**Background**

We build small handling robots and sell them through dealers to firms that fit out picking and packing cells. Those firms ask for a small floor-mounted six-axis industrial arm, supplied with an electric vacuum gripper, that picks light parts such as 60 mm hollow play balls from a bowl. It works behind the cell's guard.

**Goals**

- Reach 601 mm to the wrist centre. Payload 3 kg, tool included, centred 60 mm from the tool flange.
- Speed at least 300°/s on the three main axes and 450°/s on the three wrist axes.
- Base rotation and forearm roll of at least 300° each.
- Repeatability ±0.05 mm.
- The gripper holds balls of up to 20 g and needs no compressed air.
- For other tools, four 4 mm air lines at 6 bar and a signal line run inside the arm to the forearm.

**Constraints**

- 1,500 a year.
- Works cost at most €7,500 for arm and gripper, without controller. Tooling at most €300,000.
- Mass at most 32 kg with gripper, so that two people can lift it.
- No wider than 260 mm across the shoulder, since arms stand side by side.
- Table: four M8 bolts on a 150 mm square, and two 4 mm pins 128 mm apart, 82 mm in front of the centre.
- Tool flange to ISO 9409-1-31.5-4-M5.
- Our existing controller has six 200 V servo outputs, 1,200 W together, and three 24 V brake outputs.
- Dry factory hall, 5 to 40 °C.

Our own shop welds, grinds, cuts and bends sheet, mills, turns, paints and assembles. Suppliers nearby forge, extrude, print, mould rubber and plastics, cast in sand and in dies, plate, harden and make circuit boards.

---

## What 3 kg at full stretch asks of each joint

I split the reach into a 290 mm link arm and a 310 mm forearm set 20 mm off the elbow axis: 290 + √(310² + 20²) = 601 mm. The flange lies 75 mm past the wrist centre, so the payload acts 135 mm from A5, 445 mm from A3 and 735 mm from A2.

With estimated link masses (link arm 7.5 kg, elbow 3, forearm 2, wrist 1.2), A2 must hold 9.81 × (3 × 0.735 + 1.2 × 0.61 + 2 × 0.52 + 3 × 0.33 + 7.5 × 0.12) = 58 N m.

| Axis | Holding torque, N m | Rated / peak, N m | Motor, gearing | Top speed |
|---|---|---|---|---|
| A1 | 0 | 82 / 150 | 400 W, belt 40:50, 81:1 as the housing turns | 336°/s |
| A2 | 58 | 87 / 170 | 400 W, 100:1 | 336°/s |
| A3 | 23 | 33 / 73 | 200 W, belt 28:42, 50:1 | 488°/s |
| A4 | 4.1, wrist bent | 13 / 30 | 100 W, belt 28:36, 50:1 | 600°/s |
| A5 | 4.1 | 8.3 / 18 | 50 W, belt 20:30, 50:1 | 529°/s |
| A6 | 0, load on axis | 5.4 / 12 | 50 W, 50:1 | 800°/s |

The ratings take the gears as 70% efficient. A6 turns its motor fastest: 800 / 6 × 50 = 6,670 rpm, against a limit of 6,700. A1 works only to accelerate. The stretched arm has about 3.1 kg m² without the rotors, so 150 N m needs at least 0.12 s to bring it to speed. The motors add up to exactly the controller's 1,200 W.

## Main choices

| Question | Chosen | Rejected, and why |
|---|---|---|
| Reducers | Strain wave units with crossed roller bearings | Planetary: 3 arcmin of play is 0.64 mm at 735 mm, against ±0.05 mm |
| A2 motor | On the axis, in the link arm's hub, its rear end reaching into the open near cheek | Outside the cheek: its 118 mm beyond the cheek's face makes the same fork 321 mm wide, against 260 |
| Cables at A1 | Through the hollow gear, where they only twist | A loop round the gear: 300° at 70 mm radius winds up 370 mm of bundle, in a drum that also holds the motor |
| Link castings | Sand | Dies with cores: about €50,000 each, €300,000 for six, which leaves nothing for moulds |

The last row is where the tooling limit decides. Nine plastic moulds take roughly €160,000. Six sets of sand patterns and core boxes at about €15,000 fit into the rest.

## Belts on one side, cables on the other

Column, link arm and forearm end in forks. At A2, A3 and A5 the gear, with its belt if it has one, lies on the far side and the harness on the near side, so each can be reached without disturbing the other.

At A2 the gear's output bolts to a steel torque plate on the far cheek. The peak of 170 N m is 6.3 kN at the 27 mm bolt radius, or 790 N for each of eight M5 screws. The near side carries no load and is left open for cables. At A3 and A5 a ball bearing on a hollow journal stands opposite the gear, and the cables pass through the journal. The gear's spigot bore and the bearing's seat are finished in one set-up.

The A2 and A6 motors drive their gears directly. The other four sit on slotted plates, which shift to tension the belts. A4 is hard to reach, so a set screw swings its plate about one ear, and a 42 mm window lets a finger guide the belt.

## Stopping in the forks and at the base

Polyurethane buffers at A2, A3 and A5 stand just beyond the controller's ranges. A1 has a 12 mm steel pin that meets a lug on the column at ±170.5°. Peak torque puts 150 / 0.063 = 2.4 kN on it, about 40 mm above its socket: 560 MPa, which tempered 42CrMo4 springs back from, as it yields near 900. A crash at full speed bends the pin at about 6.5 kN; whether the cast socket and lug bear that must be calculated before release.

## Pieces, materials and processes

The drives weigh 11.6 kg (gears 5.66, motors 5.98), which leaves 20 kg for all else. The links are therefore aluminium.

| Pieces | Material | Process | What it asks of the shape |
|---|---|---|---|
| Base, column, link arm, elbow, forearm, wrist | A356 | Sand cast, machined, painted | Walls 4 to 7 mm, draft, openings for core prints |
| Eight covers, gripper housing | PC-ABS | Moulded | Walls 2 to 2.75 mm; under six of them the mating face has a pocket for the gate's scar |
| Motor plates, bottom plate, panel | S235 | Laser cut, zinc plated | Flat, 3 or 4 mm |
| Air plate | Stainless 304 | Laser cut | Flat, 4 mm |
| Harness clamps and brackets | DC01 | Laser cut, formed | One pattern of each |
| Eight pulleys | 6061-T6 | Turned, toothed | One flange each |
| Torque plate, journals | C45 | Turned, drilled | Journals ground at the bearing |
| Stop pin, tool flange | 42CrMo4 | Turned, flange also drilled | Round steps; the flange has the ISO hole pattern |
| Motor adapter, nose ring, A4 sleeve, changer, stem | 6061-T6 | Turned | Round steps and bores |
| A1 sleeve, A2 ring, two plugs | Acetal | Turned, all but the sleeve slit | Spring fingers |
| Gripper lid, manifold | 6061-T6 | Milled | Plates; the manifold has a boss for the stem |
| Position board | FR4 | Etched | Four holes |

Gears, motors, belts, bearings, seals, connectors, pump, valve and cup are bought.

## Getting the harness past six axes

Motor and encoder lines, four air hoses, the signal line and an earth wire form a loose bundle about 23 mm across. It rises through a 24 mm sleeve at A1, crosses A2 behind the motor, enters the elbow through the A3 journal and leaves through a 20 mm sleeve at A4. Saddles or ties hold it on both sides of each joint up to A4.

A4 is the hardest: 185° over 265 mm of free length is 700°/m. I use loose fine-stranded cores in a braid, because a jacketed cable would not stand that twist. Their life, and that of the hoses, is to be tested; if it is short, A4 needs a longer free run.

## The ball gripper

A 24 V pump gives 60 kPa. Under a cup that seals on 14.8 mm this makes 0.06 × 172 = 10 N, against 0.2 N for a 20 g ball. Pump and valve hang from the lid, between it and the manifold. A hand-screwed changer joins the gripper to the flange. Its supply cable runs from the lower forearm socket to the changer, outside the arm over A5 and A6 only, and unplugs at both ends. The other socket stays free.

## Building and servicing it

Assembly goes from the base upward: stop pin, column with the A1 gear, A1 drive, link arm, A2 drive, elbow, A3 and A4 drives, forearm. The harness is drawn in, then wrist, plugs, clamps, panel and covers follow. The forearm's screws are driven through its fork, whose hole is then plugged. For service, M3 screws free every cover. Bushes and notches at the joints let the axes be mastered again.

## Check against the brief

| Target | Verdict |
|---|---|
| Reach 601 mm | Met |
| 3 kg at 60 mm | Holding torque met by calculation: every rated value exceeds it. Mean torque over a picking cycle to be worked out. Tilting load on the gears' bearings to be tested |
| 300 and 450°/s | Met: slowest 336 and 529°/s |
| Base and roll 300° | Met, with the gripper on too: 340° and 370°. Its cable starts at a forearm socket, whose line passes A1 and A4 inside the arm; a cable from the table would hang across both axes, with slack for picking only. Over A5 and A6 about 300 mm of cable span at most 260 mm in a straight line, but also wind round the tool: slack to be tested. With A3 folded to 150° and A4 at −60° the plug would run about 9 mm into the link arm, so with the cable on the controller stops A3 at 140°, which leaves the plug about 20 mm; the hanging loop's clearance there is to be tested |
| ±0.05 mm | To be tested |
| 20 g ball, no air | Met: 10 N against 0.2 N of weight and 0.02 × 0.85 × √(75² + 34²) = 1.4 N at A1's peak acceleration (150 N m on about 2 kg m², as the gripper is lighter than 3 kg) and top speed; fast wrist swings to be tested |
| Four air lines, signal | Fitted; 6 bar to be tested |
| 32 kg | Met: 27.9 kg, tool estimated |
| 260 mm wide | Met: 230 mm over shoulder cap and tapped pad |
| Table, flange, controller | Met: 9 mm holes on a 150 mm square, 4 mm holes 128 mm apart and 82 mm in front; four M5 on 31.5 mm; six motors of 1,200 W, brakes paired on three outputs |
| Dry hall, 5 to 40 °C | To be tested at both ends |
| Cost and tooling | Works cost not worked out: it, and capacity for 1,500 arms or 9,000 castings a year, need suppliers' prices and shop hours before release. Moulds and sand patterns come to roughly €250,000 of the €300,000; other tooling not costed. Sand patterns, flat motor plates and shared clamps serve them |

Trade-offs, some still open:

- The buffers are meant for peak drive torque, not a crash at speed. After one they are renewed, as is the A1 pin. Their squeeze at A2's peak, 170 / 0.093 = 1.8 kN, and the castings' strength in a crash have to be worked out, and the buffers enlarged if either falls short.
- Forearm and tool can be driven into the base, and the link arm can meet the base's rear box. Only the controller's work-space limits prevent it. Whether yours can enforce them is still to be asked; if not, A2 and A3 need tighter stops.
- The 1.5 mm running gap under the column has no seal against water, so the arm suits dry halls only.
- A4 and A6 have no mechanical stops. Past the controller's limits A4 would overtwist the harness, and with the gripper's outside cable on, A6 needs tighter limits, and A4 perhaps where A3 is folded. A3 then stops at 140° by the controller alone: its buffer stands beyond 150°, so an overrun can drive the cable's plug into the link arm. A4 needs a stop, A3 a removable one just past 140°, and A6's limits with the cable on must be worked out.
- There is no force sensing, so the guard stays.

design.py (build123d, millimetres) builds the pieces and their assembly, and ends with product, the parts list, where each made piece names the folder of its shop programs. Its other words: bodies: what moves as one, the first standing still; joins: how the copies of a body hold; joints: a tree, each at 0 in the pose drawn; couples: gears, screws, belts and cables; cables: drawn only; order: each copy with the way it comes from, and how far; show: about six seconds of the product at work; stands: false if it is held, hung or bolted down; mounted: what a wall, door or bench holds; carries: the load of its use; yearly: how many are made in a year; spec: the ratings, loads, sizes and flows of such a product; drives: what moves each axis; tools: tool points with their payload. Part 1 of 4:

FILE: design.py
"""Six-axis industrial arm, 601 mm reach, 3 kg payload, with an electric vacuum gripper.

Each link has its own frame: x forward, z up, y across. Cables run on the near side (+y), belts on the far side (-y).
"""

import math
from collections import namedtuple
from functools import cache

from build123d import *


# ---------------------------------------------------------------- axes and pose
SHOULDER_Z, LINK_LENGTH, ELBOW_OFFSET, FOREARM_LENGTH, FLANGE_X = 330, 290, 20, 310, 75
LOAD_CENTRE = 60  # of the rated payload, from the flange
POSE = {"A1": -90, "A2": -79, "A3": 107, "A4": 0, "A5": 61, "A6": 0}  # A2 is -90 upright, A3 is 0 stretched
RANGE = {"A1": (-170, 170), "A2": (-195, 40), "A3": (-115, 150), "A4": (-185, 185), "A5": (-120, 120), "A6": (-350, 350)}
RATING = {"A1": (82, 150, 336), "A2": (87, 170, 336), "A3": (33, 73, 488), "A4": (13, 30, 600), "A5": (8.3, 18, 529), "A6": (5.4, 12, 800)}  # N m rated and peak with gears 70% efficient, deg/s

FRAME = {"base": Location(), "column": Rot(0, 0, POSE["A1"] - 90)}
FRAME["link"] = FRAME["column"] * Pos(0, 0, SHOULDER_Z) * Rot(0, POSE["A2"] + 90, 0)
FRAME["elbow"] = FRAME["link"] * Pos(0, 0, LINK_LENGTH) * Rot(0, POSE["A3"] - 90, 0)
FRAME["forearm"] = FRAME["elbow"] * Pos(0, 0, ELBOW_OFFSET) * Rot(POSE["A4"], 0, 0)
FRAME["wrist"] = FRAME["forearm"] * Pos(FOREARM_LENGTH, 0, 0) * Rot(0, POSE["A5"], 0)
FRAME["flange"] = FRAME["wrist"] * Rot(POSE["A6"], 0, 0) * Plane((FLANGE_X, 0, 0), (0, 0, 1), (1, 0, 0)).location  # z along the tool

FRONT, BACK, NEAR, FAR, UP, DOWN = (1, 0, 0), (-1, 0, 0), (0, 1, 0), (0, -1, 0), (0, 0, 1), (0, 0, -1)
FLIP = Rot(180, 0, 0)


def spot(x, y, z, way):
    """A place whose z axis looks that way."""
    return Plane((x, y, z), UP if way[0] else FRONT, way).location


def lift(z):
    return Pos(0, 0, z)


def ring(at, bolts):
    """The places of a bolt circle."""
    return [at * Rot(0, 0, 360 * (i + 0.5) / bolts.count) * Pos(bolts.circle / 2, 0, 0) for i in range(bolts.count)]


def on_circle(at, d, angle=180):
    """One place on a circle; at 180 degrees it lies midway between two screws."""
    return at * Rot(0, 0, angle) * Pos(d / 2, 0, 0)


def corners(at, x, y):
    return [at * Pos(i * x, j * y, 0) for i in (-1, 1) for j in (-1, 1)]


# ---------------------------------------------------------------- kinds of feature
NOTCH = 4  # width of a mastering notch: a key that drops into both notches of a pair sets the axis
Bolts = namedtuple("Bolts", "circle count m")
Flat = namedtuple("Flat", "at length width shoulder inside", defaults=[False] * 2)  # a milled face; one inside a casting has round corners
# A seat is a round recess from its floor up. back: cut from behind; in_line: finished from the opposite side, in one set-up with the seat there;
# tips: radius of the points where its wall runs out of the piece; broken: its mouth is chamfered, as that of a fit is
Seat = namedtuple("Seat", "at d rise fit through back in_line broken tips", defaults=[False] * 5 + [0])
Track = namedtuple("Track", "places radius width rise angle")  # curved slots with round ends, from their floor up: about each place's axis, to angle either side of its x
Drilled = namedtuple("Drilled", "places d depth kind", defaults=["drill"])  # kind: drill, flat (counterbore), cone (90 degrees) or ream
Tapped = namedtuple("Tapped", "places m depth jig fine sink", defaults=[False, False, 0])  # jig: drilled through a bush, off the mill; sink: its countersink
Notched = namedtuple("Notched", "places length depth width", defaults=[NOTCH])  # slots with round ends, each running along x from its place
Turned = namedtuple("Turned", "start outside inside cuts barb ramp", defaults=[(), None, 0])  # steps (diameter, up to z); barb: z of its catching edge; ramp: length of its sloped back
# ledge: height of the screw heads' seats; corner: radius of the inside corners; land: height of an upright rim; mouths: the way that each head's pocket opens
Cover = namedtuple("Cover", "screws ledge wall corner land mouths", defaults=[0, 0, ()])
Gear = namedtuple("Gear", "size ratio d nose race pilot length tail flange hub fixing output shaft bore reach grams")
Motor = namedtuple("Motor", "watts amps square length pilot fixing flange shaft reach plug grams")
Pulley = namedtuple("Pulley", "teeth width start inside lead", defaults=[0])  # flange at z = 0, teeth up to width; the hub runs from start to the end of the bore's steps; lead: chamfer of the teeth's open end
ShaftEnd = namedtuple("ShaftEnd", "key key_length keyway hub m screw washer washer_grams")  # keyway: its depth in the hub

PITCH, FINE_PITCH = {3: 0.5, 4: 0.7, 5: 0.8, 6: 1}, 1
CLEAR = {3: 3.4, 4: 4.5, 5: 5.5, 8: 9}
CAP_HEAD = {3: (5.5, 2.5), 4: (7, 3), 5: (8.5, 4)}  # ISO 4762: head, key
BUTTON_HEAD = {3: (5.7, 1.65, 2), 4: (7.6, 2.2, 2.5)}  # ISO 7380: head, height, key
LEAD_IN, EDGE, DRAFT, PLAY = 0.5, 0.4, 1.5, 0.04
FLOAT, RING_GAP = 0.3, 1.6  # play of a pilot that finds its place before it is screwed tight; play of a link round a cable ring
BARB, LARGE_BARB, BARB_LAND, BARB_LENGTH = 0.35, 0.6, 0.4, 1.5  # the large one from 40 across
ROUND = 0.5523  # fullness of a section that is a circle; 1 is nearly square
PILOT = 2  # depth of the gears' centring recesses
DOWEL_OUT, PRESS = 4, 0.02  # how far a dowel stands out; its interference where it is pressed in
GATE_POCKET, GATE_POCKET_DEPTH = 9, 0.6  # under a cover's rim, for the scar of its gate
HEAD_POCKET, END_WALL_EXTRA = 6.4, 0.25  # of the covers; an end wall carries the gate, and is that much thicker

# ---------------------------------------------------------------- bought drives
# Strain wave units: output face at z = 0, body below. tail: the case behind the flange. reach: the two ends of the input shaft.
# A1 to A4 have long cups of the high-torque kind, A5 and A6 short cups. Each unit has a dowel in its flange and one in its output.
# Housings and shafts are those that gear and motor makers supply to a robot maker's order, not stock items
GEAR = {
    "A1": Gear(25, 80, 107, 86, 72, 74, 40, 7, 10, 14, Bolts(96, 8, 5), Bolts(54, 8, 5), 40, 29, (-46.5, 21.5), 1650),
    "A2": Gear(25, 100, 107, 86, 72, 60, 47, 2, 10, 14, Bolts(96, 8, 5), Bolts(54, 8, 5), 26, 14, (-48.5, -34), 1700),
    "A3": Gear(20, 50, 86, 69, 56, 66, 26, 13, 8, 11, Bolts(77, 8, 4), Bolts(42, 8, 4), 20, 0, (-51, -13), 960),
    "A4": Gear(17, 50, 79, 63, 50, 58, 30, 6.5, 8, 11, Bolts(71, 6, 4), Bolts(33, 8, 3), 28, 23, (-53.5, -1), 700),
    "A5": Gear(17, 50, 64, 47, 38, 0, 21, 0, 7, 9, Bolts(55, 6, 3), Bolts(25, 6, 3), 11, 0, (-26, -11), 320),  # flat back and sunk screws, under its belt
    "A6": Gear(17, 50, 64, 47, 38, 38, 21, 2, 7, 9, Bolts(55, 6, 3), Bolts(13, 6, 3), 16, 8, (-22.5, -11), 330),
}
OUTPUT_SPIGOT, OUTPUT_SPIGOT_HIGH = {"A3": 28, "A5": 16}, 5  # where a second bearing stands opposite, the output is centred by a spigot
A5_SINK, A6_DOWEL_CIRCLE, ADAPTER_SPIGOT, ADAPTER_FLANGE = 3.2, 28, 84, 16
# Servo motors, 6700 rpm at most: mounting face at z = 0, shaft above, sockets toward +x.
MOTOR = {
    "A1": Motor(400, 2.8, 60, 118, 50, Bolts(70, 4, 4), 6, 14, 16.5, 7, 1600),
    "A2": Motor(400, 2.8, 60, 118, 50, Bolts(70, 4, 4), 6, 14, 22, 7, 1600),
    "A3": Motor(200, 1.6, 60, 100, 50, Bolts(70, 4, 4), 6, 14, 23, 7, 1200),
    "A4": Motor(100, 1.1, 40, 90, 30, Bolts(46, 4, 3), 5, 8, 14, 4.5, 620),
    "A5": Motor(50, 0.6, 40, 75, 30, Bolts(46, 4, 3), 5, 8, 12, 4.5, 480),
    "A6": Motor(50, 0.6, 40, 75, 30, Bolts(46, 4, 3), 5, 8, 15, 4.5, 480),
}
PLUGGED = ["A1", "A2", "A3", "A4", "A5"]  # A6 has flying leads, which are plugged together under the forearm's cable cover
Plug = namedtuple("Plug", "length width high nose poles grams")  # length lies along the motor
LARGE_PLUG = Plug(20, 14, 9, (15, 10, 5), "6 poles and screen, 250 V 10 A", 6)
SMALL_PLUG = Plug(14, 10, 7.5, (6, 7, 2.5), "6 poles and screen, 250 V 5 A", 2)
ENCODER_PLUG = Plug(9, 14, 7.5, (6, 7, 2.5), "4 poles and screen", 2)
MOTOR_PLUG = {axis: {"power": LARGE_PLUG if motor.watts > 200 else SMALL_PLUG, "encoder": ENCODER_PLUG} for axis, motor in MOTOR.items()}
STATOR_SHARE, BRAKE_SHARE = 0.55, 0.82  # where stator and brake end, as parts of a motor's length
SHAFT_FLAT, FLAT_LENGTH, SHAFT_THREAD, SHAFT_COLLAR = 0.5, 10, 9, 3
# A pulley on a solid shaft has a DIN 6885 key, and an end screw draws it against the shaft's collar.
SHAFT_END = {14: ShaftEnd(5, 10, 2.3, 24, 4, 10, (4.3, 18, 2), 3.8), 8: ShaftEnd(2, 6, 1, 14, 3, 8, (3.2, 11, 1), 0.7)}

# Belts and pulleys of the HTD 3M form
BELT_PITCH, PITCH_LINE, BELT_BACK, RIM, RIM_THICK = 3, 0.38, 1.3, 1.5, 1
GROOVE_D, GROOVE_DEPTH, TOOTH_ROUND = 1.9, 1.25, 0.25
PULLEYS = {  # on the motor, on the gear; their flanges lie on opposite sides of the belt
    "A1": (Pulley(40, 11, -6.5, [(14, 7.5), (19, 11)]), Pulley(50, 11, 0, [(40, 7.5), (29, 11)])),
    "A3": (Pulley(28, 11, -13, [(14, 7.5), (19, 11)]), Pulley(42, 11, 0, [(19, 3.5), (14, 15.5)])),
    "A4": (Pulley(28, 11, -3, [(8, 8.5), (12, 11)], 1), Pulley(36, 11, 0, [(26, 11)], 1)),
    "A5": (Pulley(20, 8.5, -3.5, [(8, 6), (12, 8.5)]), Pulley(30, 7.5, 0, [(12, 2.5), (8, 7.5)])),
}
GEAR_PULLEY_AT = {"A1": lift(14), "A3": lift(-55), "A4": lift(-42.5) * FLIP, "A5": lift(-29)}
A1_PULLEY_BOLTS, A4_PULLEY_PRESS = Bolts(35, 4, 3), 0.05  # what holds the pulleys on the two hollow shafts
BELT_WIDTH = {"A1": 9, "A3": 9, "A4": 9, "A5": 6}

# Where the drives lie, each in the frame of the link that carries it
A1_OUT, A2_OUT, A3_OUT, A4_OUT, A5_OUT, A6_OUT = 164, -113, -37, 149, -30, 63
GEAR_AT = {
    "A1": ("column", spot(0, 0, A1_OUT, DOWN)),
    "A2": ("link", spot(0, A2_OUT, 0, FAR)),
    "A3": ("link", spot(0, A3_OUT, LINK_LENGTH, NEAR)),
    "A4": ("elbow", spot(A4_OUT, 0, ELBOW_OFFSET, FRONT)),
    "A5": ("forearm", spot(FOREARM_LENGTH, A5_OUT, 0, NEAR)),
    "A6": ("wrist", spot(A6_OUT, 0, 0, FRONT)),
}
OUTPUT_AT = {
    "A1": ("base", spot(0, 0, A1_OUT, DOWN)),
    "A2": ("column", spot(0, A2_OUT, SHOULDER_Z, FAR)),
    "A3": ("elbow", spot(0, A3_OUT, 0, NEAR)),
    "A4": ("forearm", spot(A4_OUT, 0, 0, FRONT)),
    "A5": ("wrist", spot(0, A5_OUT, 0, NEAR)),
    "A6": ("flange", lift(A6_OUT - FLANGE_X)),
}
OUTPUT_WALL = {"A1": 8, "A2": 7, "A3": 6, "A4": 7, "A5": 6, "A6": 3}
A4_FLANGE_D, A4_FLANGE = 40, 2  # of the A4 cable sleeve, which the eight output screws clamp
LINK_FACE, FOREARM_FACE, WRIST_BACK = 64, 44, -30  # where the covers sit
MOTOR_AT = {
    "A1": ("base", spot(0, -46, 128, UP)),
    "A2": ("link", spot(0, -54, 0, FAR) * Rot(0, 0, 180)),
    "A3": ("link", spot(-11, -LINK_FACE, 146.5, FAR)),
    "A4": ("elbow", spot(88, 0, -12.8, FRONT) * Rot(0, 0, -90)),
    "A5": ("forearm", spot(223, -FOREARM_FACE, 0, FAR) * Rot(0, 0, 180)),
    "A6": ("wrist", spot(35, 0, 0, FRONT) * Rot(0, 0, -90)),
}
# Motor plates in their motor's frame: thickness, screw, ears, direction of the tensioning slots, the ear that is a pivot
Plate = namedtuple("Plate", "thick m ears slide pivot", defaults=[None])
PLATE = {
    "A1": Plate(4, 4, [(-42, 0), (-42, 22), (42, 0), (42, 22)], 90),
    "A3": Plate(4, 4, [(-22, 44), (36, 40), (44, -10)], 90),
    "A4": Plate(3, 3, [(-23, 23.5), (23, 23.5)], 90, pivot=1),
    "A5": Plate(3, 3, [(0, -26), (0, 26)], 0),
}
PLATE_WASHER = {3: ((3.2, 7, 0.5), 0.1), 4: ((4.3, 9, 0.8), 0.3)}  # sizes of ISO 7089, and grams; they bridge the slots
SLOT_TRAVEL, A4_SLACK = 3, 2.5  # the A4 motor enters its belt that much nearer the gear, which leaves 5 mm of the belt slack
# Harness clamps: z away from the wall, y along the cables; clear width and height. At A1, A2 and A3 a steel saddle with two screws
# presses the bundle onto a cast bed. In the forearm a nylon saddle holds the connectors
Clamp = namedtuple("Clamp", "at width high")
BUNDLE = (22, 16)
CLAMP = {
    "base": Clamp(spot(0, 62, 84, DOWN), *BUNDLE),
    "column": Clamp(spot(0, 64.5, 266, NEAR), *BUNDLE),
    "link": Clamp(spot(0, LINK_FACE, 210, NEAR), *BUNDLE),
    "forearm": Clamp(spot(258, FOREARM_FACE, -4, NEAR) * Rot(0, 0, 90), 35, 10),
}
CLAMP_STRAP, CLAMP_SPAN, CLAMP_LENGTH = (10, 1.5), 38, 47  # span: between its screws
NYLON_STRAP, NYLON_SPAN = (8, 1.2), 46
CONNECTORS = {  # under the forearm's clamp: place across it, width, kind
    "User": (-10.5, 14, "Y-splitter, one 8-core lead in and two 8-pole sockets in parallel out, 30 V 2 A"),
    "A6 encoder": (1.5, 8, "in-line connector, 4 poles, 30 V 1 A, in a metal shell that joins the braids"),
    "A6": (12, 11, "in-line power connector, 6 poles and a contact for the braid, 250 V 5 A"),
}
CONNECTOR_LENGTH, USER_PLUG, USER_PLUG_PITCH = 22, Plug(6, 9, 6, (4.4, 7.4, 5), "8 poles, 30 V 2 A", 1), 7  # the plug is 10 across corners, and passes the core of an M12 x 1 thread
USER_PORTS = [spot(s * USER_PLUG_PITCH / 2, -CONNECTOR_LENGTH / 2, CLAMP["forearm"].high / 2, FAR) for s in (-1, 1)]
# Harness brackets: z along the screw and the cables, which are tied to the tongue on the +x side; thickness and width of the bundle there
BRACKET = {
    "link": Clamp(spot(19, 39, 38.5, NEAR) * Rot(0, 0, 180), *BUNDLE),
    "elbow": Clamp(spot(-8, 13, 35, BACK) * Rot(0, 0, 155), 22, 20),
    "forearm": Clamp(spot(A4_OUT + OUTPUT_WALL["A4"] + A4_FLANGE, 0, 17, FRONT) * Rot(0, 0, 180), 18, 18),
}
BRACKET_THICK, BRACKET_WIDTH, BRACKET_REACH, BRACKET_HIGH, BRACKET_HEAD = 1.5, 6.5, 8, 16, (11, 3)
TIE_WIDTH, TIE_THICK, TIE_HEAD, TIE_Z, MOTOR_TIE_Z = 3.6, 1, 5, 10.5, -56
# Earth points, free of paint, and the directions of their ring terminals: the wire that arrives, the wire that goes on
EARTH_POINT = {
    "column": (spot(38, 66, 278, NEAR), (75, 120)),
    "link": (spot(32, LINK_FACE, 190, NEAR), (120, 180)),
    "elbow": (spot(50, 24, 35, BACK), (215, 265)),
    "forearm": (spot(260, FOREARM_FACE, 27.5, NEAR), (172, 15)),
    "wrist": (spot(WRIST_BACK, 0, 26.5, BACK), (90,)),
}
# Polyurethane buffers in the forks, met beyond the ranges and before the metal. They take the drives' peak torque;
# the controller brakes at the range's end, and they are renewed after a crash at speed
BUFFER, BUFFER_HIGH, BUFFER_BASE, BUFFER_SCREWS, WRIST_BUFFER_THICK = (14, 30), 8, 1.5, 10, 1.5
BUFFER_SEAT, BUFFER_BACKING = (16, 32), (22, 38, 6)
BUFFER_AT = {  # behind and in front, each facing the link that meets it
    "A2": [Pos(-67, 0, 254) * Rot(0, -25, 0), Pos(34, 0, 230.5) * Rot(0, 48, 0)],
    "A3": [Pos(-38.5, 0, 188.5) * Rot(0, -25, 0), Pos(0, 0, 190.5) * Rot(0, 56, 0)],
}


def gear_back(axis):
    """The rear face of a gear's flange, looking toward its output."""
    return GEAR_AT[axis][1] * lift(-GEAR[axis].length)


def gear_front(axis):
    """The front face of a gear's flange, looking toward its input."""
    return gear_back(axis) * lift(GEAR[axis].flange) * FLIP


def output_seat(axis):
    """The face that a gear's output bears on, looking toward the gear."""
    return OUTPUT_AT[axis][1] * FLIP


def output_heads(axis):
    return OUTPUT_AT[axis][1] * lift(OUTPUT_WALL[axis])


def output_dowel(axis, at):
    return on_circle(at, A6_DOWEL_CIRCLE if axis == "A6" else GEAR[axis].output.circle)


def output_cuts(axis, spot_face):
    """Where the output has a spigot, the recess round it is clear of the gear, and only sets the casting on its fixture."""
    gear, wall = GEAR[axis], OUTPUT_WALL[axis] + 2
    spigot = [Seat(output_seat(axis) * lift(-wall), OUTPUT_SPIGOT[axis], wall, fit=True, through=True, in_line=True)] if axis in OUTPUT_SPIGOT else []
    return [
        Seat(output_seat(axis), gear.race + FLOAT * len(spigot), PILOT, fit=True),
        *spigot,
        Drilled(ring(output_seat(axis), gear.output), CLEAR[gear.output.m], OUTPUT_WALL[axis] + 2),
        Drilled([output_dowel(axis, output_seat(axis))], gear.output.m, OUTPUT_WALL[axis] + 1, "ream"),
        Seat(output_heads(axis), spot_face, 2.5),
    ]


def fixing_cuts(axis, face, depth):
    """Threads and dowel hole for a gear's flange."""
    bolts = GEAR[axis].fixing
    return [Tapped(ring(face, bolts), bolts.m, depth), Drilled([on_circle(face, bolts.circle)], bolts.m, DOWEL_OUT + 1, "ream")]


def gate_pocket(at):
    return Seat(at * lift(-GATE_POCKET_DEPTH), GATE_POCKET, GATE_POCKET_DEPTH)


def buffer_screws(axis):
    return [at * Pos(0, y, 0) for at in BUFFER_AT[axis] for y in (-BUFFER_SCREWS, BUFFER_SCREWS)]


def clamp_screws(link):
    span = NYLON_SPAN if link == "forearm" else CLAMP_SPAN
    return [CLAMP[link].at * Pos(s * span / 2, 0, 0) for s in (-1, 1)]


def ears(axis):
    """The tapped lugs that carry a motor plate."""
    return [MOTOR_AT[axis][1] * Pos(x, y, 0) * (lift(PLATE[axis].thick) * FLIP if axis in ("A1", "A4") else lift(0)) for x, y in PLATE[axis].ears]


# Skins are rows (along, u0, u1, v0, v1, fullness). They run past the faces that are machined, where the cores have their prints.
ALONG_X = spot(0, 0, 0, FRONT)  # u is z, v is -y
ALONG_Y = Plane((0, 0, 0), BACK, NEAR).location  # u is -x, v is z
PRINT = 12


# ---------------------------------------------------------------- base
FOOT, FOOT_HIGH, FOOT_CORNER, FOOT_BOLTS, FOOT_SEAT, FOOT_RELIEF = 179, 16, 18, 150, 10, 5
RELIEF_D, FOOT_TIP = 198, 0.8  # the round relief leaves four feet, whose pointed ends are rounded
DRUM_R, BASE_TOP, BASE_WALL, DECK, PANEL_Y = 88, 178, 7, 8, 200
BOX_ROWS = [(40, -56, 56, 42, 147, 1), (150, -56, 56, 42, 145, 1), (PANEL_Y + PRINT, -55, 55, 43, 141, 1)]
BELLY_ROWS = [(44, -46, 46, 6, 100, 1), (135, -46, 46, 7, 100, 1), (186, -44, 44, 46, 100, 1)]
BOTTOM_AT, BOTTOM_D, BOTTOM_THICK, BOTTOM_SCREWS = spot(0, 0, FOOT_RELIEF, DOWN), 172, 3, (70, 40)
PANEL_AT, PANEL_SIZE, PANEL_THICK = ALONG_Y * Pos(0, 92, PANEL_Y), (104, 94, 18), 4
PANEL_SCREWS, USER_SOCKET, DATA_SOCKET, PANEL_EARTH = (42, 36), (-32, 23), (32, 23), (0, -36)
PANEL_AIR = [(x, 35) for x in (-21, -7, 7, 21)]
INLET_AT, INLET_CUTOUT, INLET_SCREWS = (0, -9), (52, 35), (35, 16)  # heavy-duty connector, size 6B
INLET_FLANGE, INLET_BODY, INLET_INSERT = (80, 43, 4), (60, 43, 29), (44, 34, -12)
LEVER_PIVOT, LEVER_REACH, LEVER_ARM, LEVER_GRIP = 19, 37, (12, 1.2), 9  # its locking lever swings out below, where nothing stands
SOCKET_THREAD, LUG_THICK, LUG_LENGTH = 10, 0.8, 12
LOCK_WASHER = (4.3, 8, 0.5)  # DIN 6798, drawn flat and without teeth
BOARD_AT, BOARD_SIZE, BOARD_THICK, SPACER = (0, 9), (80, 42), 1.6, 30
BOARD_HOLES = [(-31, 17), (31, 17), (-13, -16), (13, -16)]
BOARD_PLUGS = {"A1": (-19.5, 16), "A2": (-6.5, 16), "A3": (6.5, 16), "A4": (19.5, 16), "A5": (-6.5, -8), "A6": (6.5, -8), "data": (28, -11)}
# The A1 stop is a tough steel pin that stands in a deep socket and rises freely through a slot in the deck. The column's lug meets
# the buffer on its neck at STOP_ANGLE either way. The drive's peak torque only springs it. An overrun at full speed (75 J with the
# motor) bends it by 17 degrees, which limits the force on the castings to 6.5 kN; pin and buffer are then renewed
STOP_R, STOP_BEARING, STOP_ANGLE, STOP_D, STOP_HIGH, STOP_TOP = 63, 15, 170.5, 14, 9, BASE_TOP + 10
STOP_PIN, STOP_NECK, STOP_SUNK, STOP_BOSS, STOP_LUG, STOP_TRACK, STOP_SWAY = 12, 10, 42, 28, 20, 16, 11  # sway: degrees of the slot, each way
STOP_AT = on_circle(lift(144), 2 * STOP_R, STOP_BEARING)  # mouth of the socket
FOOT_PLACES = corners(lift(FOOT_SEAT), FOOT_BOLTS / 2, FOOT_BOLTS / 2)
BASE_CUTS = [
    Flat(spot(0, 0, 0, DOWN), 200, 200),
    Seat(BOTTOM_AT, RELIEF_D, FOOT_RELIEF, tips=FOOT_TIP),
    Tapped(corners(BOTTOM_AT, *BOTTOM_SCREWS), 3, 8),
    *[Seat(at, 16, 2.5) for at in ears("A1")],
    Tapped(ears("A1"), 4, 10),
    Drilled([spot(x, -82, 0, DOWN) for x in (-64, 64)], 4, 6, "ream"),  # locating pins
    Flat(lift(BASE_TOP), 190, 190),
    Seat(output_seat("A1") * lift(PILOT), 90, BASE_TOP - A1_OUT - PILOT),
    *output_cuts("A1", 72),
    Seat(output_seat("A1") * lift(-11), 42, 11, through=True),
    Track([Rot(0, 0, STOP_BEARING) * lift(BASE_TOP - DECK - 1)], STOP_R, STOP_TRACK, DECK + 1, STOP_SWAY),
    Drilled([STOP_AT], STOP_PIN + 0.03, STOP_SUNK, "ream"),  # the pin is set in retaining compound
    Notched([on_circle(lift(BASE_TOP), 2 * DRUM_R - 2)], 2, 6),  # masters A1 at -90
    *[Seat(at, 15, 4.6, broken=True) for at in FOOT_PLACES],
    Drilled(corners(spot(0, 0, 0, DOWN), FOOT_BOLTS / 2, FOOT_BOLTS / 2), CLEAR[8], FOOT_HIGH + 1),
    Flat(PANEL_AT, 124, 116),
    Tapped(corners(PANEL_AT, *PANEL_SCREWS), 4, 9),
    Tapped(clamp_screws("base"), 3, 8, jig=True),
]

# ---------------------------------------------------------------- rotating column
SKIRT_Z, COLUMN_WALL, CHEEK_R, CHEEKS = BASE_TOP + 1.5, 6, 70, (-52, 54)
COLUMN_FACE, COLUMN_FLAT, COLUMN_STEP, CHEEK_FACE, CAP_HIGH, CAP_EDGE = 78, 90, 246, -111, 27, 14
COLUMN_ROWS = [
    (SKIRT_Z - PRINT, -DRUM_R, DRUM_R, -DRUM_R, DRUM_R, ROUND),
    (205, -DRUM_R, DRUM_R, -DRUM_R, DRUM_R, ROUND),
    (240, -81, 81, -89, 89, 0.66),
    (280, -69, 69, -90, 96, 0.88),
    (SHOULDER_Z, -66, 66, -90, 100, 1),
]
SADDLE = [(-110, 240), (0, 259), (13, 255), (62, 204), (110, 172)]  # floor of the fork, x and z
SCOOP_ROWS = [(72, -40, 46, -49, 50, 0.9), (93, -49, 49, -57, 57, 0.9), (110, -54, 54, -84, 78, 0.92), (135, -58, 59, -104, 92, 0.97), (150, -58, 59, -107, 94, 1), (185, -58, 56, -107, 94, 1)]
SCOOP_AT = Pos(0, 0, SHOULDER_Z) * Rot(0, RANGE["A2"][1] + 90, 0)  # the link arm at its lowest
PAD_AT, PAD_SIZE = spot(0, 92, 227, NEAR), (36, 17)
CHEEK_AT, CHEEK_BORE, CHEEK_BOLTS, CAP_BOLTS = spot(0, CHEEK_FACE, SHOULDER_Z, FAR), 110, Bolts(121, 8, 4), Bolts(92, 4, 3)
A1_SLEEVE_AT, A1_SLEEVE_D, A2_RING_AT, A2_RING_D = gear_back("A1") * lift(-10), 44, spot(0, 60, SHOULDER_Z, NEAR), 102
CHEEK_DOWEL = (5, 12)
STOP_LUG_AT = Rot(0, 0, STOP_BEARING - 90)  # opposite the pin when A1 is 0
COLUMN_COVER = Cover(corners(spot(0, COLUMN_FACE, SHOULDER_Z, NEAR), 47, 33), 6, 2.5, corner=1.25, land=0.8)
GAUGE_BORE, GAUGE_M, GAUGE_HEAD, GAUGE_DEPTH, GAUGE_PROUD = 3, 6, 8, 6, 1  # a mastering bush, whose head seats in a countersink
GAUGES = {  # A2 is mastered at -63 and A3 at 110.9 degrees by a bridge gauge, whose two parallel sliding pins, 26 apart, enter a bush on each side of the joint
    "column": [Pos(0, 67, SHOULDER_Z) * Rot(0, -25, 0) * lift(64)],
    "link": [Pos(0, 41, 0) * Rot(0, -52, 0) * lift(64), spot(58, 54, LINK_LENGTH + 18, NEAR)],
    "elbow": [spot(65, 44, 18, NEAR)],
}


def cheek_dowels(at):
    return [on_circle(at, CHEEK_BOLTS.circle, angle) for angle in (0, 135)]


COLUMN_CUTS = [
    Flat(spot(0, 0, SKIRT_Z, DOWN), 190, 190),
    Seat(gear_back("A1"), 109, 24),
    Seat(A1_SLEEVE_AT, GEAR["A1"].pilot, 10, fit=True),
    Seat(A1_SLEEVE_AT * lift(-9), A1_SLEEVE_D, 9, fit=True, through=True),
    *fixing_cuts("A1", gear_back("A1"), 9.5),
    Track([STOP_LUG_AT * Rot(0, 0, 180) * lift(STOP_TOP + 1) * FLIP], STOP_R, STOP_TRACK, STOP_TOP + 1 - SKIRT_Z, STOP_ANGLE - math.degrees((STOP_TRACK - STOP_D) / 2 / STOP_R)),
    Notched([spot(DRUM_R - 1, 0, SKIRT_Z, DOWN)], 2, 6),
    Flat(CHEEK_AT, 156, 156),
    gate_pocket(spot(0, CHEEK_FACE, SHOULDER_Z - CHEEK_R - 1, FAR)),
    Seat(CHEEK_AT * lift(-60), CHEEK_BORE, 60, fit=True, through=True),
    Tapped(ring(CHEEK_AT, CHEEK_BOLTS), 4, 9),
    Drilled(cheek_dowels(CHEEK_AT), CHEEK_DOWEL[0] - PRESS, CHEEK_DOWEL[1] - DOWEL_OUT, "ream"),
    Flat(spot(0, COLUMN_FACE, COLUMN_STEP + 80, NEAR), 160, 160, shoulder=True),
    Seat(A2_RING_AT, A2_RING_D + 4, 18),
    Seat(A2_RING_AT * lift(-7), A2_RING_D, 7, fit=True, through=True),
    Tapped(COLUMN_COVER.screws, 3, 8),
    Flat(PAD_AT, 50, 30, shoulder=True),
    Tapped([PAD_AT * Pos(x, 0, 0) for x in (-9, 9)], 4, 6),
    Tapped(GAUGES["column"], GAUGE_M, 9.5, jig=True, sink=GAUGE_HEAD),
    Tapped(clamp_screws("column"), 3, 6, jig=True),
    Tapped(buffer_screws("A2"), 3, 8, jig=True),
    Tapped([EARTH_POINT["column"][0]], 4, 7, jig=True),
]

# ---------------------------------------------------------------- link arm
HUB_R, HUB_SIDES, LINK_WALL, LINK_FLAT, PRONG = 64, (-50, 52), 5, (98, 86), 46
LINK_ROWS = [
    (25, -56, 56, -47, 49, 1),
    (50, -48, 48, -47, 48, 0.95),
    (75, -44, 44, -46, 47, 0.9),
    (95, -46, 46, -54, 54, 0.9),
    (112, -51, 51, -79, 74, 0.92),
    (135, -55, 55, -100, 88, 0.97),
    (170, -55, 55, -103, 91, 1),
    (LINK_LENGTH, -49, 49, -102, 90, 1),
]
GAUGE_EAR = (14, 26, 24)  # carries the A3 mastering bush: width at the bush and at its root, length
CROTCH = [(-75, 176), (-22, 201.5), (-5, 201.5), (20, 178.5), (44, 156), (75, 111)]  # floor of the fork, x and z
DISH_AT, DISH_R = spot(41.5, 0, 126, FRONT), 80  # deepest point of the dish in which air plate and sockets swing past when A3 is folded
A3_JOURNAL_AT, A3_JOURNAL_D, A3_JOURNAL_FLANGE, A3_JOURNAL_BOLTS = spot(0, 55, LINK_LENGTH, NEAR) * Rot(0, 0, 30), 59, 75, Bolts(67, 6, 4)
LINK_CABLE_COVER = Cover([spot(x, LINK_FACE, z, NEAR) for x, z in ((0, 332), (-47, 170), (47, 170), (-20, 116), (20, 116))], 10, 2.5)
LINK_BELT_COVER = Cover([spot(x, -LINK_FACE, z, FAR) for x, z in ((-43.5, 258), (43.5, 258), (-47, 178), (47, 178), (30, 119))], 10, 2.5)
LINK_CUTS = [
    Flat(spot(0, -LINK_FACE, 220, FAR), 126, 260),
    Seat(gear_front("A3"), GEAR["A3"].d + 1, 9),
    Seat(gear_front("A3") * lift(-10), GEAR["A3"].nose, 10, fit=True, through=True),
    *fixing_cuts("A3", gear_front("A3"), 11),
    Tapped(ears("A3"), 4, 10),
    Tapped(LINK_BELT_COVER.screws, 3, 8),
    gate_pocket(spot(0, -LINK_FACE, LINK_LENGTH + LINK_ROWS[-1][2], FAR)),
    Flat(spot(0, HUB_SIDES[0], -2, FAR), 140, 140, shoulder=True),
    Seat(spot(0, HUB_SIDES[0] + 13, 0, FAR), ADAPTER_SPIGOT, 13, fit=True, through=True),
    *fixing_cuts("A2", spot(0, HUB_SIDES[0], 0, FAR), 14),
    Flat(spot(0, LINK_FACE, 220, NEAR), 126, 260),
    Seat(A3_JOURNAL_AT, A3_JOURNAL_FLANGE + 1, 9),
    Seat(A3_JOURNAL_AT * lift(-10), A3_JOURNAL_D, 10, fit=True, through=True),
    Tapped(ring(A3_JOURNAL_AT, A3_JOURNAL_BOLTS), 4, 10.5),
    Tapped([EARTH_POINT["link"][0]], 4, 8),
    Tapped([*LINK_CABLE_COVER.screws, *clamp_screws("link")], 3, 8),
    gate_pocket(spot(LINK_ROWS[-2][2] - 1, LINK_FACE, LINK_ROWS[-2][0], NEAR)),
    Flat(spot(0, HUB_SIDES[1], -2, NEAR), 140, 140, shoulder=True),
    Seat(spot(0, HUB_SIDES[1] - 10, 0, NEAR), A2_RING_D + RING_GAP, 10, through=True),
    *[Tapped([at], GAUGE_M, depth, jig=True, sink=GAUGE_HEAD) for at, depth in zip(GAUGES["link"], (9, 10))],
    Tapped([BRACKET["link"].at, *buffer_screws("A3")], 3, 7.5, jig=True),
]

# ---------------------------------------------------------------- elbow housing
ELBOW_BACK, ELBOW_NOSE, ELBOW_WALL, A4_NOTCH_CIRCLE = -40, 135, 4, 89
ELBOW_ROWS = [
    (-58, -24, 32, -28, 28, 0.9),
    (-51, -35, 43, -38, 38, 0.95),
    (ELBOW_BACK, -41, 49, -43, 43, 1),
    (0, -44, 60, -44, 44, 1),
    (60, -42, 67, -44, 44, 1),
    (88, -41, 67, -44, 44, 0.95),
    (108, -35, 66, -45, 45, 0.72),
    (ELBOW_NOSE, -25, 65, -45, 45, ROUND),
    (ELBOW_NOSE + PRINT, -25, 65, -45, 45, ROUND),
]
ELBOW_COVER = Cover([spot(ELBOW_BACK, y, z, BACK) for y in (-17, 17) for z in (-35, 43)], 6, 2.5)
A3_BEARING, A3_BEARING_AT = (45, 58, 7), spot(0, 35, 0, NEAR)  # 6809: with the gear's bearing it takes the tilting moment
# Through a window in the far side a finger guides the A4 belt onto its pulleys, and plucks it. The set screw below the window
# swings the motor plate about its near ear, until the belt has 25 N
WINDOW_AT, PLUG_D, PLUG_WALL = spot(86, -41, 2, FAR), 42, 5.5
TENSIONER_AT, TENSIONER, TENSIONER_BOSS = spot(89.5, -39, -27, FAR), (4, 20), (14, 10)
LUG_KNEE = spot(91, -29.5, 28.5, BACK)  # the motor plate's far lug rises to here, and joins the wall above the window
SIDE_HOLE_AT = spot(97, 44, 11, NEAR)  # for the user's clips
ELBOW_CUTS = [
    Flat(spot(ELBOW_NOSE, 0, ELBOW_OFFSET, FRONT), 104, 104),
    Seat(gear_back("A4"), GEAR["A4"].d + 1, 16),
    Seat(gear_back("A4") * lift(-12), GEAR["A4"].pilot, 12, fit=True, through=True),
    *fixing_cuts("A4", gear_back("A4"), 12),
    Notched([on_circle(spot(ELBOW_NOSE, 0, ELBOW_OFFSET, FRONT), A4_NOTCH_CIRCLE, 90)], 2, 5),  # masters A4
    Seat(spot(91, 0, ELBOW_OFFSET, BACK), 68, 3, back=True),
    Tapped(ears("A4"), 3, 8, jig=True),
    Flat(spot(ELBOW_BACK, 0, 4, BACK), 104, 100),
    Tapped(ELBOW_COVER.screws, 3, 8),
    gate_pocket(spot(ELBOW_BACK, 0, ELBOW_ROWS[2][1], BACK)),
    Seat(output_seat("A3") * lift(PILOT), GEAR["A3"].nose + 2, 6),
    *output_cuts("A3", 52),
    Seat(WINDOW_AT, PLUG_D + 4, 4.5),
    Seat(WINDOW_AT * lift(-7), PLUG_D, 7, fit=True, through=True),
    Seat(TENSIONER_AT, TENSIONER_BOSS[0], 5),  # it also lets a blade under the plug's head
    Tapped([TENSIONER_AT], TENSIONER[0], TENSIONER_BOSS[1] + 2),
    Tapped([SIDE_HOLE_AT], 3, 6, jig=True),
    Seat(A3_BEARING_AT * lift(A3_BEARING[2] + 0.5), A3_BEARING[1] + 6, 2),
    Seat(A3_BEARING_AT * lift(-0.5), A3_BEARING[1], A3_BEARING[2] + 1, fit=True),  # H7: the outer ring floats, since the gear locates the elbow
    Seat(A3_BEARING_AT * lift(-3.5), 54, 3, through=True),
    Tapped(GAUGES["elbow"], GAUGE_M, 9, jig=True, sink=GAUGE_HEAD),
    Tapped([BRACKET["elbow"].at], 3, 7.5, jig=True),
    Tapped([EARTH_POINT["elbow"][0]], 4, 7, jig=True),
]

# ---------------------------------------------------------------- forearm
FOREARM_ROOT, FOREARM_WALL, FOREARM_STEP, FOREARM_FLAT, WRIST_GAP, FORK_X = ELBOW_NOSE + 1, 4, 192, 62, 35.5, 254
FOREARM_ROWS = [
    (FOREARM_ROOT - PRINT, -44, 44, -44, 44, ROUND),
    (FOREARM_ROOT, -44, 44, -44, 44, ROUND),
    (160, -43, 43, -46, 46, 0.68),
    (186, -41, 41, -50, 50, 0.85),
    (215, -40, 40, -63, 63, 0.97),
    (245, -39, 39, -67, 67, 1),
    (FOREARM_LENGTH, -38, 38, -67, 67, 1),
]
FORK = [(-50, 238), (-23, FORK_X), (23, FORK_X), (50, 238)]  # floor of the fork, z and x
AIR_AT, AIR_SIZE, AIR_THICK, AIR_SCREWS, AIR_PORTS = spot(171, 51, 0, NEAR), (33, 30, 3), 4, (11.5, 10), (4.8, 4.8)
SOCKET_PLACES = [spot(181, 51, z, NEAR) for z in (-25, 25)]
JOURNAL_AT, JOURNAL_D, JOURNAL_BOLTS = spot(FOREARM_LENGTH, FOREARM_FACE, 0, NEAR), 38, Bolts(46, 4, 3)
PLUG_AT, PRY_NOTCH, A4_SLEEVE_D = spot(FORK_X - 1.5, 0, 0, FRONT), (10, 8, 1.5), 22.5
FOREARM_CABLE_COVER = Cover([spot(x, FOREARM_FACE, z, NEAR) for x, z in ((240, -32), (240, 32), (280, -32), (280, 32), (321, -29.5), (321, 29.5), (341.5, 0))], 10, 2, corner=1)
FOREARM_BELT_COVER = Cover([spot(x, -FOREARM_FACE, z, FAR) for x in (208, 245, 280) for z in (-32, 32)], 6, 2, corner=1, mouths=[DOWN, UP] * 3)
FOREARM_CUTS = [
    Flat(spot(FOREARM_STEP + 84, -FOREARM_FACE, 0, FAR), 168, 100, shoulder=True),
    Seat(gear_front("A5") * lift(-10), GEAR["A5"].nose, 10, fit=True, through=True),
    *fixing_cuts("A5", gear_front("A5"), 10),
    Notched([spot(FOREARM_LENGTH + 37.5, -FOREARM_FACE, 0, FAR)], 2, 8.8),  # masters A5
    Tapped(ears("A5") + FOREARM_BELT_COVER.screws, 3, 8),
    Flat(spot(FOREARM_STEP + 84, FOREARM_FACE, 0, NEAR), 168, 100, shoulder=True),
    Seat(JOURNAL_AT * lift(-10), JOURNAL_D, 10, fit=True, through=True),
    Tapped([*ring(JOURNAL_AT, JOURNAL_BOLTS), *clamp_screws("forearm")], 3, 10),
    Tapped(FOREARM_CABLE_COVER.screws, 3, 8),
    Tapped([EARTH_POINT["forearm"][0]], 4, 10),
    Flat(AIR_AT, 56, 84, shoulder=True),
    Seat(AIR_AT * lift(-13), 22, 13, through=True),
    Tapped(corners(AIR_AT, *AIR_SCREWS), 3, 6),
    Tapped(SOCKET_PLACES, 12, 17, fine=True),
    Flat(spot(FOREARM_ROOT, 0, 0, BACK), 104, 104),
    Seat(output_seat("A4") * lift(PILOT), GEAR["A4"].nose + 2, 11),
    Notched([on_circle(spot(FOREARM_ROOT, 0, 0, BACK), A4_NOTCH_CIRCLE, -90)], 2, 5),
    *output_cuts("A4", A4_FLANGE_D + 1),
    Tapped([BRACKET["forearm"].at * lift(-OUTPUT_WALL["A4"] - A4_FLANGE) * FLIP], 3, 10),
    Seat(output_seat("A4") * lift(-10), A4_SLEEVE_D, 10, fit=True, through=True),
    Seat(PLUG_AT, PLUG_D + 4, 2.5),
    Seat(PLUG_AT * lift(-7), PLUG_D, 7, fit=True, through=True),
]

# ---------------------------------------------------------------- wrist body
WRIST_HALF, WRIST_WALL = 34, 4
WRIST_ROWS = [(-47, -23, 23, -23, 23, 0.9), (-41, -31, 31, -30, 30, 0.95), (WRIST_BACK, -34, 34, -33, 33, 1), (0, -35, 35, -34, 34, 1), (54, -35, 35, -34, 34, 1)]
WRIST_COVER = Cover(corners(spot(WRIST_BACK, 0, 0, BACK), 25.5, 25), 6, 2)
BEARING, BEARING_AT = (30, 37, 4), spot(0, WRIST_HALF - 4, 0, NEAR)  # 6706
WRIST_CUTS = [
    Flat(gear_back("A6"), 84, 84),
    Seat(gear_back("A6") * lift(-PILOT), GEAR["A6"].pilot, PILOT, fit=True),
    Seat(gear_back("A6") * lift(-10), MOTOR["A6"].pilot, 8, fit=True, through=True),
    *fixing_cuts("A6", gear_back("A6"), 10),
    Tapped(ring(gear_back("A6"), MOTOR["A6"].fixing), 3, 10),
    Flat(spot(WRIST_BACK, 0, 0, BACK), 84, 84),
    Flat(MOTOR_AT["A6"][1] * FLIP, 44, 44, shoulder=True, inside=True),
    Tapped(WRIST_COVER.screws, 3, 8),
    gate_pocket(spot(WRIST_BACK, 0, WRIST_ROWS[2][1] - 1.5, BACK)),
    Tapped([EARTH_POINT["wrist"][0]], 4, 8),
    Seat(output_seat("A5") * lift(PILOT), GEAR["A5"].nose + 2, 3),
    *output_cuts("A5", 32),
    Notched([spot(38, -WRIST_HALF, 0, FAR)], 4, 1.5),
    Seat(BEARING_AT * lift(-0.5), BEARING[1], BEARING[2] + 0.5, fit=True),  # H7: the outer ring floats, since the gear locates the wrist
    Seat(BEARING_AT * lift(-3), 35, 3, through=True),
]

# ---------------------------------------------------------------- turned pieces
A1_SLEEVE = Turned(-7, [(A1_SLEEVE_D - 2 * PLAY, 0), (48, 3), (27, 82)], [(40, 0), (24, 82)])  # the gear shuts its collar in; it clears the hollow shaft however it tilts
A4_SLEEVE = Turned(-A4_FLANGE, [(A4_FLANGE_D, 0), (A4_SLEEVE_D - PLAY, OUTPUT_WALL["A4"]), (22, 63)], [(20, 63)], [  # 100 N at its free end close a tenth of the gap to the gear's shaft
    Drilled([*ring(lift(-A4_FLANGE) * FLIP, GEAR["A4"].output), Pos(BRACKET["forearm"].at.position.Z, 0, -A4_FLANGE) * FLIP], CLEAR[3], A4_FLANGE + 1),
])
A1_STOP_PIN = Turned(-STOP_SUNK, [(STOP_PIN, STOP_TOP - STOP_HIGH - STOP_AT.position.Z), (STOP_NECK, STOP_TOP - STOP_AT.position.Z)], [])
# The A2 ring keeps its barb only on three spring fingers: 60 N push it home, and the barbs' sloped backs let it be drawn out.
RING_R, RING_FINGERS, RING_FINGER, RING_LENGTH, RING_BARB = A2_RING_D / 2 - 2 * PLAY, 3, 6, 15, 6.6
RING_SECTORS = [Rot(0, 0, 360 * k / RING_FINGERS) for k in range(RING_FINGERS)]
RING_SLIT = 180 / RING_FINGERS - math.degrees((RING_FINGER + NOTCH) / 2 / RING_R)  # degrees from the middle of a sector
A2_RING = Turned(-2, [(A2_RING_D + 3, 0), (2 * RING_R, RING_LENGTH)], [(A2_RING_D - 3.2, RING_LENGTH)], [
    Track([at * lift(RING_BARB - 1) for at in RING_SECTORS], RING_R + 3, 6, BARB_LENGTH + 2, RING_SLIT),
    Notched([on_circle(at * lift(RING_LENGTH), 2 * RING_R - 4, s * RING_SLIT) for at in RING_SECTORS for s in (-1, 1)], 3, RING_LENGTH - 0.5),
], barb=RING_BARB, ramp=LARGE_BARB)
FORK_PLUG = Turned(-1.5, [(PLUG_D + 3.5, 0), (PLUG_D - PLAY, 8.5)], [], [
    Drilled([lift(8.5)], PLUG_D - 2, 8, "flat"),
    Notched(ring(lift(8.5), Bolts(PLUG_D - 4, 10, 0)), 3, 8),  # ten spring fingers
], barb=6.5, ramp=1)
MOTOR_ADAPTER = Turned(-10, [(ADAPTER_SPIGOT - PLAY, 12 - ADAPTER_FLANGE), (GEAR["A2"].d, 12)], [(78, 0), (MOTOR["A2"].pilot, 3), (24, 8), (18, 10), (GEAR["A2"].pilot, 12)], [
    Drilled(ring(lift(12), GEAR["A2"].fixing), CLEAR[5], ADAPTER_FLANGE + 1),
    Drilled([on_circle(lift(12), GEAR["A2"].fixing.circle, 0)], 5.2, ADAPTER_FLANGE + 1),  # the gear's dowel passes freely into the hub; the pilots centre the adapter
    Tapped(ring(lift(12), MOTOR["A2"].fixing), 4, 14),
])
TORQUE_PLATE = Turned(-3, [(CHEEK_BORE - FLOAT, 0), (130, 9)], [(100, 0), (GEAR["A2"].race, PILOT), (30, 9)], [
    Drilled(ring(lift(9), GEAR["A2"].output), CLEAR[5], 8),
    Drilled(ring(lift(9), CHEEK_BOLTS), CLEAR[4], 10),
    Drilled([output_dowel("A2", lift(9)), *cheek_dowels(lift(9))], CHEEK_DOWEL[0] + PRESS, 9.5, "ream"),
    Tapped(ring(lift(9), CAP_BOLTS), 3, 10.5),
])
A3_JOURNAL = Turned(-20, [(A3_BEARING[0] + 0.01, -13), (48.5, -9), (A3_JOURNAL_D - FLOAT, 0), (A3_JOURNAL_FLANGE, 4)], [(40, 4)], [Drilled(ring(lift(4), A3_JOURNAL_BOLTS), CLEAR[4], 5)])  # k5
JOURNAL = Turned(-14, [(BEARING[0] + 0.01, -10), (32, -8), (JOURNAL_D - FLOAT, 0), (54, 3)], [(26, 3)], [Drilled(ring(lift(3), JOURNAL_BOLTS), CLEAR[3], 4)])  # k5

# ---------------------------------------------------------------- wrist nose, z from the back of its gear; flange and tool, z from the flange face
NOSE_RING = Turned(0.3, [(68, 18)], [(GEAR["A6"].d + 0.4, 7), (GEAR["A6"].nose + 0.2, 18)], [
    Drilled(ring(lift(18), GEAR["A6"].fixing), CLEAR[3], 12),
    Drilled(ring(lift(18), GEAR["A6"].fixing), 6, 4, "flat"),
    Drilled([on_circle(lift(7) * FLIP, GEAR["A6"].fixing.circle)], 3, DOWEL_OUT + 1, "ream"),
    Notched([on_circle(lift(18), 46)], 2, 2),  # masters A6
])
FLANGE_BOLTS, FLANGE_RIM, FLANGE_RECESS, FLANGE_PIN = Bolts(31.5, 4, 5), 40, 20, 5  # ISO 9409-1-31.5-4-M5
PIN_AT = Pos(FLANGE_BOLTS.circle / 2, 0, 0)
PIN_SLOT = 1  # the flange's rim centres the changer plate, and the pin only clocks it, in a radial slot of this travel
TOOL_FLANGE = Turned(-14, [(46, -7.5), (FLANGE_RIM - 0.02, 0)], [(GEAR["A6"].race, -12), (6, -9), (FLANGE_RECESS, 0)], [
    Drilled(ring(lift(-9), GEAR["A6"].output), CLEAR[3], 4),
    Tapped(ring(lift(0), FLANGE_BOLTS), 5, 14),
    Drilled([PIN_AT], FLANGE_PIN, 6, "ream"),
    Notched([on_circle(lift(-7.5), 46.5)], 2, 7),
    Drilled([output_dowel("A6", output_seat("A6"))], 3, DOWEL_OUT + 1, "ream"),
])
LID_Z, HOUSING_Z, MANIFOLD_Z, STEM_Z, CUP_Z, BALL_Z = 31, 43, 87, 93, 136, 174
LOCK_AT, TOOL_PLUG_AT = spot(-31, 0, 17, BACK), spot(31, 0, 25.5, FRONT)
TOOL_THREAD, TOOL_COLLAR, TOOL_NOSE = (8, 7), (10, 2), (6.5, 8)  # of the tool's socket: diameter, and how far from its seat
TOOL_PLUG_LENGTH, TOOL_PLUG_ARM = 14, (9, 12)  # arm: diameter, which is also its height over the seat, and length
# The lock screw's cone bears on one side of a seat that lies LOCK_DRAW nearer the flange, and so draws the changer's faces together.
SPIGOT, LOCK_M, LOCK_WALL, LOCK_DRAW, LOCK_CLEAR = (44, 26), 6, 9, 0.5, 1.5
INDEX_AT, INDEX_PIN = on_circle(lift(12), 51, 90), (4, 12)  # the tool goes on in one position only

CHANGER_PLATE = Turned(-7, [(70, 0), (58, 12), (SPIGOT[0] - PLAY, SPIGOT[1])], [(FLANGE_RIM + PLAY, 0), (12, SPIGOT[1])], [  # 40 F7 on the flange's h8 rim
    Drilled(ring(lift(SPIGOT[1]), FLANGE_BOLTS), CLEAR[5], SPIGOT[1] + 1),
    Drilled(ring(lift(SPIGOT[1]), FLANGE_BOLTS), 9, SPIGOT[1] - 8, "flat"),
    Drilled([INDEX_AT], INDEX_PIN[0] - PRESS, INDEX_PIN[1] - DOWEL_OUT, "ream"),
    Notched([PIN_AT * FLIP * Pos(-PIN_SLOT / 2, 0, 0)], PIN_SLOT, 6, FLANGE_PIN + PLAY),
    Drilled([lift(-LOCK_DRAW) * LOCK_AT * lift(-LOCK_WALL)], LOCK_M, LOCK_M / 2, "cone"),
])
LID_BOLTS = Bolts(53, 4, 4)
CHANGER_BODY = Turned(12, [(62, LID_Z)], [(SPIGOT[0], LID_Z)], [
    Tapped(ring(lift(LID_Z), LID_BOLTS), 4, 10),
    Drilled([INDEX_AT * FLIP], INDEX_PIN[0] + 0.03, DOWEL_OUT + 1, "ream"),
    Tapped([LOCK_AT], LOCK_M, LOCK_WALL + 2, jig=True),
    Tapped([TOOL_PLUG_AT], TOOL_THREAD[0], LOCK_WALL + 2, jig=True, fine=True),
])
LID_SIZE, HOUSING_SIZE, MANIFOLD_SIZE, HOUSING_WALL, LID_BEVEL = (86, 86, 13), (84, 84, 12), (73, 73, 7), 2.5, 3
HOUSING_TAPER, MANIFOLD_BEVEL, TIE_SCREWS = 6, 2.5, (30, 30)
DISPLAY_AT = Pos(HOUSING_SIZE[0] / 2, 0, HOUSING_Z) * Rot(0, -HOUSING_TAPER, 0) * spot(0, 0, 0, FRONT)  # on the housing's front, at its rim
DISPLAY_WINDOW, DISPLAY_BEZEL, DISPLAY_DEPTH = (32, 24), (1, 0.8), 7  # bezel: lap and height
PUMP_AT, PUMP_SIZE, VALVE_AT, VALVE_SIZE, UNIT_SCREWS, UNIT_FOOT = (-22, 0), (20, 36, 34), (21, 0), (16, 36, 28), 22, 3
MANIFOLD_BOSS = (20, 7)
STEM_THREAD, STEM_RELIEF = (10, -13, -2), (8.6, 2)  # M10 x 1 from and to; relief diameter and width
STEM_LENGTH = CUP_Z - STEM_Z
STEM = Turned(STEM_THREAD[1], [(10, 0), (12, STEM_LENGTH), (6, STEM_LENGTH + 5)], [(4.2, STEM_LENGTH + 5)], [Tapped([lift(STEM_THREAD[1]) * FLIP], 5, 6)], barb=STEM_LENGTH + 3)
CUP_D, BALL_D = 16, 60
UNIT_PLACES = [Pos(x, y + s * UNIT_SCREWS, HOUSING_Z) * Pos(math.copysign(5, x), 0, 0) for x, y in (PUMP_AT, VALVE_AT) for s in (-1, 1)]
LID_CUTS = [
    gate_pocket(on_circle(lift(HOUSING_Z), LID_SIZE[0] - 1)),
    Drilled([lift(HOUSING_Z)], 20, 13),
    Drilled(ring(lift(HOUSING_Z), LID_BOLTS), CLEAR[4], 13),
    Drilled(ring(lift(HOUSING_Z), LID_BOLTS), 8, 4.5, "flat"),
    Tapped(corners(lift(HOUSING_Z), *TIE_SCREWS) + UNIT_PLACES, 3, 7),
]
MANIFOLD_CUTS = [
    Tapped([lift(STEM_Z)], 10, 16.5, fine=True),
    Drilled([Pos(0, 14, STEM_Z)], 3, 7),  # the pump's exhaust
    Drilled(corners(lift(STEM_Z), *TIE_SCREWS), CLEAR[3], 7),
    Drilled(corners(lift(STEM_Z), *TIE_SCREWS), 6, 1, "flat"),
]


# ================================================================ shapes that the pieces are built from
def rod(at, d, z0, z1, taper=0):
    """A cylinder on the z axis of a place; with taper it narrows toward z1."""
    plane = Plane(at * lift(z0))
    if taper:
        return Solid.make_cone(d / 2, d / 2 - (z1 - z0) * math.tan(math.radians(taper)), z1 - z0, plane)
    return Solid.make_cylinder(d / 2, z1 - z0, plane)


def across(x, z, d, y0, y1):
    return rod(spot(x, 0, z, NEAR), d, y0, y1)


def block(at, length, width, z0, z1):
    return Solid.make_box(length, width, z1 - z0, Plane(at * Pos(-length / 2, -width / 2, z0)))


def spun(points):
    """A solid of revolution about z through points (r, z)."""
    with BuildPart() as part:
        with BuildSketch(Plane.XZ):
            with BuildLine():
                Polyline(*points, close=True)
            make_face()
        revolve(axis=Axis.Z)
    return part.part


def section(s, u0, u1, v0, v1, full, pull):
    """Four quarters of an outline. Both halves lean away from the parting, which lies across the pull ("u" or "v")."""
    u, v, slope, quarters = (u0 + u1) / 2, (v0 + v1) / 2, math.tan(math.radians(DRAFT)) * min((full - ROUND) / 0.2, 1), []
    for i, j in ((1, -1), (1, 1), (-1, 1), (-1, -1)):
        a, b = (u1 - u0) / 2, (v1 - v0) / 2
        du, dv = slope * b * full * (pull == "v"), slope * a * full * (pull == "u")
        poles = [(0, b), (a * full - du, b - dv), (a - du, b * full - dv), (a, 0)]
        quarters.append(Edge.make_bezier(*[(u + i * p, v + j * q, s) for p, q in poles]))
    return quarters


def even(rows):
    """Rows at even steps, on curves that pass through the given ones and never overshoot them."""
    steps = [math.hypot(b[0] - a[0], max(abs(v - u) for u, v in zip(a[1:5], b[1:5]))) for a, b in zip(rows, rows[1:])]
    rates = [[(v - u) / h for u, v in zip(a, b)] for a, b, h in zip(rows, rows[1:], steps)]
    slopes = [rates[0], *([2 * p * q / (p + q) if p * q > 0 else 0 for p, q in zip(a, b)] for a, b in zip(rates, rates[1:])), rates[-1]]
    out, count = [], max(round(sum(steps) / 11), 14)
    for i in range(count + 1):
        s, k = i * sum(steps) / count, 0
        while k < len(steps) - 1 and s > steps[k]:
            s, k = s - steps[k], k + 1
        t, h = s / steps[k], steps[k]
        out.append([(1 + 2 * t) * (1 - t) ** 2 * a + t * (1 - t) ** 2 * h * p + t * t * (3 - 2 * t) * b + t * t * (t - 1) * h * q for a, b, p, q in zip(rows[k], rows[k + 1], slopes[k], slopes[k + 1])])
    return out


def body(rows, wall=0, barrel=False, pull="u", at=Location()):
    """A smooth solid through rows, or with wall the room inside it. barrel rounds its end about the joint's axis."""
    rows = even(rows)
    pairs = [(rows[max(k - 1, 0)], rows[min(k + 1, len(rows) - 1)]) for k in range(len(rows))]
    rows = [(r[0], *(r[i] + wall * math.hypot(1, (b[i] - a[i]) / (b[0] - a[0])) * (1 if i % 2 else -1) for i in range(1, 5)), r[5]) for r, (a, b) in zip(rows, pairs)]
    solid = Solid.make_loft([Wire(section(*row, pull)) for row in rows])
    if barrel:
        s, _, _, v0, v1, _ = rows[-1]
        half = Face(Wire([*section(*rows[-1], pull)[:2], Edge.make_line((0, v0, s), (0, v1, s))]))
        solid = solid.fuse(Solid.revolve(half, 180, Axis((0, 0, s), FAR)))
    return solid.moved(at)


def fork_gap(floor, y0, y1, corner, wall=0, side=0):
    """The gap of a fork over a floor of points (x, z), with round corners; grown by wall below and by side across."""
    top = max(z for _, z in floor) + 200
    with BuildPart() as gap:
        with BuildSketch(Plane.XZ.offset(-y1 - side)) as outline:
            with BuildLine():
                Polyline(*floor, (floor[-1][0], top), (floor[0][0], top), close=True)
            make_face()
            if wall:
                offset(amount=wall, kind=Kind.INTERSECTION)
            fillet([v for v in outline.vertices() if floor[0][0] + 1 < v.X < floor[-1][0] - 1], 6)
        extrude(amount=y1 - y0 + 2 * side, dir=FAR)
        sides = gap.faces().filter_by(Axis.Y)
        fillet([e for e in sides.edges() if floor[0][0] + 1 < e.center().X < floor[-1][0] - 1 and e.center().Z < top - 1], corner + wall)
    return gap.part


def lugs(places, middle, d=9, depth=14, proud=6, length=50):
    """Cast bosses under screws, each tied to the wall that lies away from the line middle."""
    out = []
    for at in places:
        a, b = ((at.inverse() * Pos(*p)).position for p in middle)
        a, run = Vector(a.X, a.Y), Vector(b.X - a.X, b.Y - a.Y)
        nearest = a + run * min(max(-a.dot(run) / max(run.dot(run), 1e-9), 0), 1)
        with BuildPart() as lug:
            with BuildSketch(Plane(at * Rot(0, 0, math.degrees(math.atan2(-nearest.Y, -nearest.X))) * Pos(length / 2, 0, proud))):
                SlotCenterToCenter(length, d)
            extrude(amount=-depth - proud)
        out.append(lug.part)
    return out


def drill_point(d):
    return d / 2 / math.tan(math.radians(59))


def pitch(m, fine=False):
    return FINE_PITCH if fine else PITCH[m]
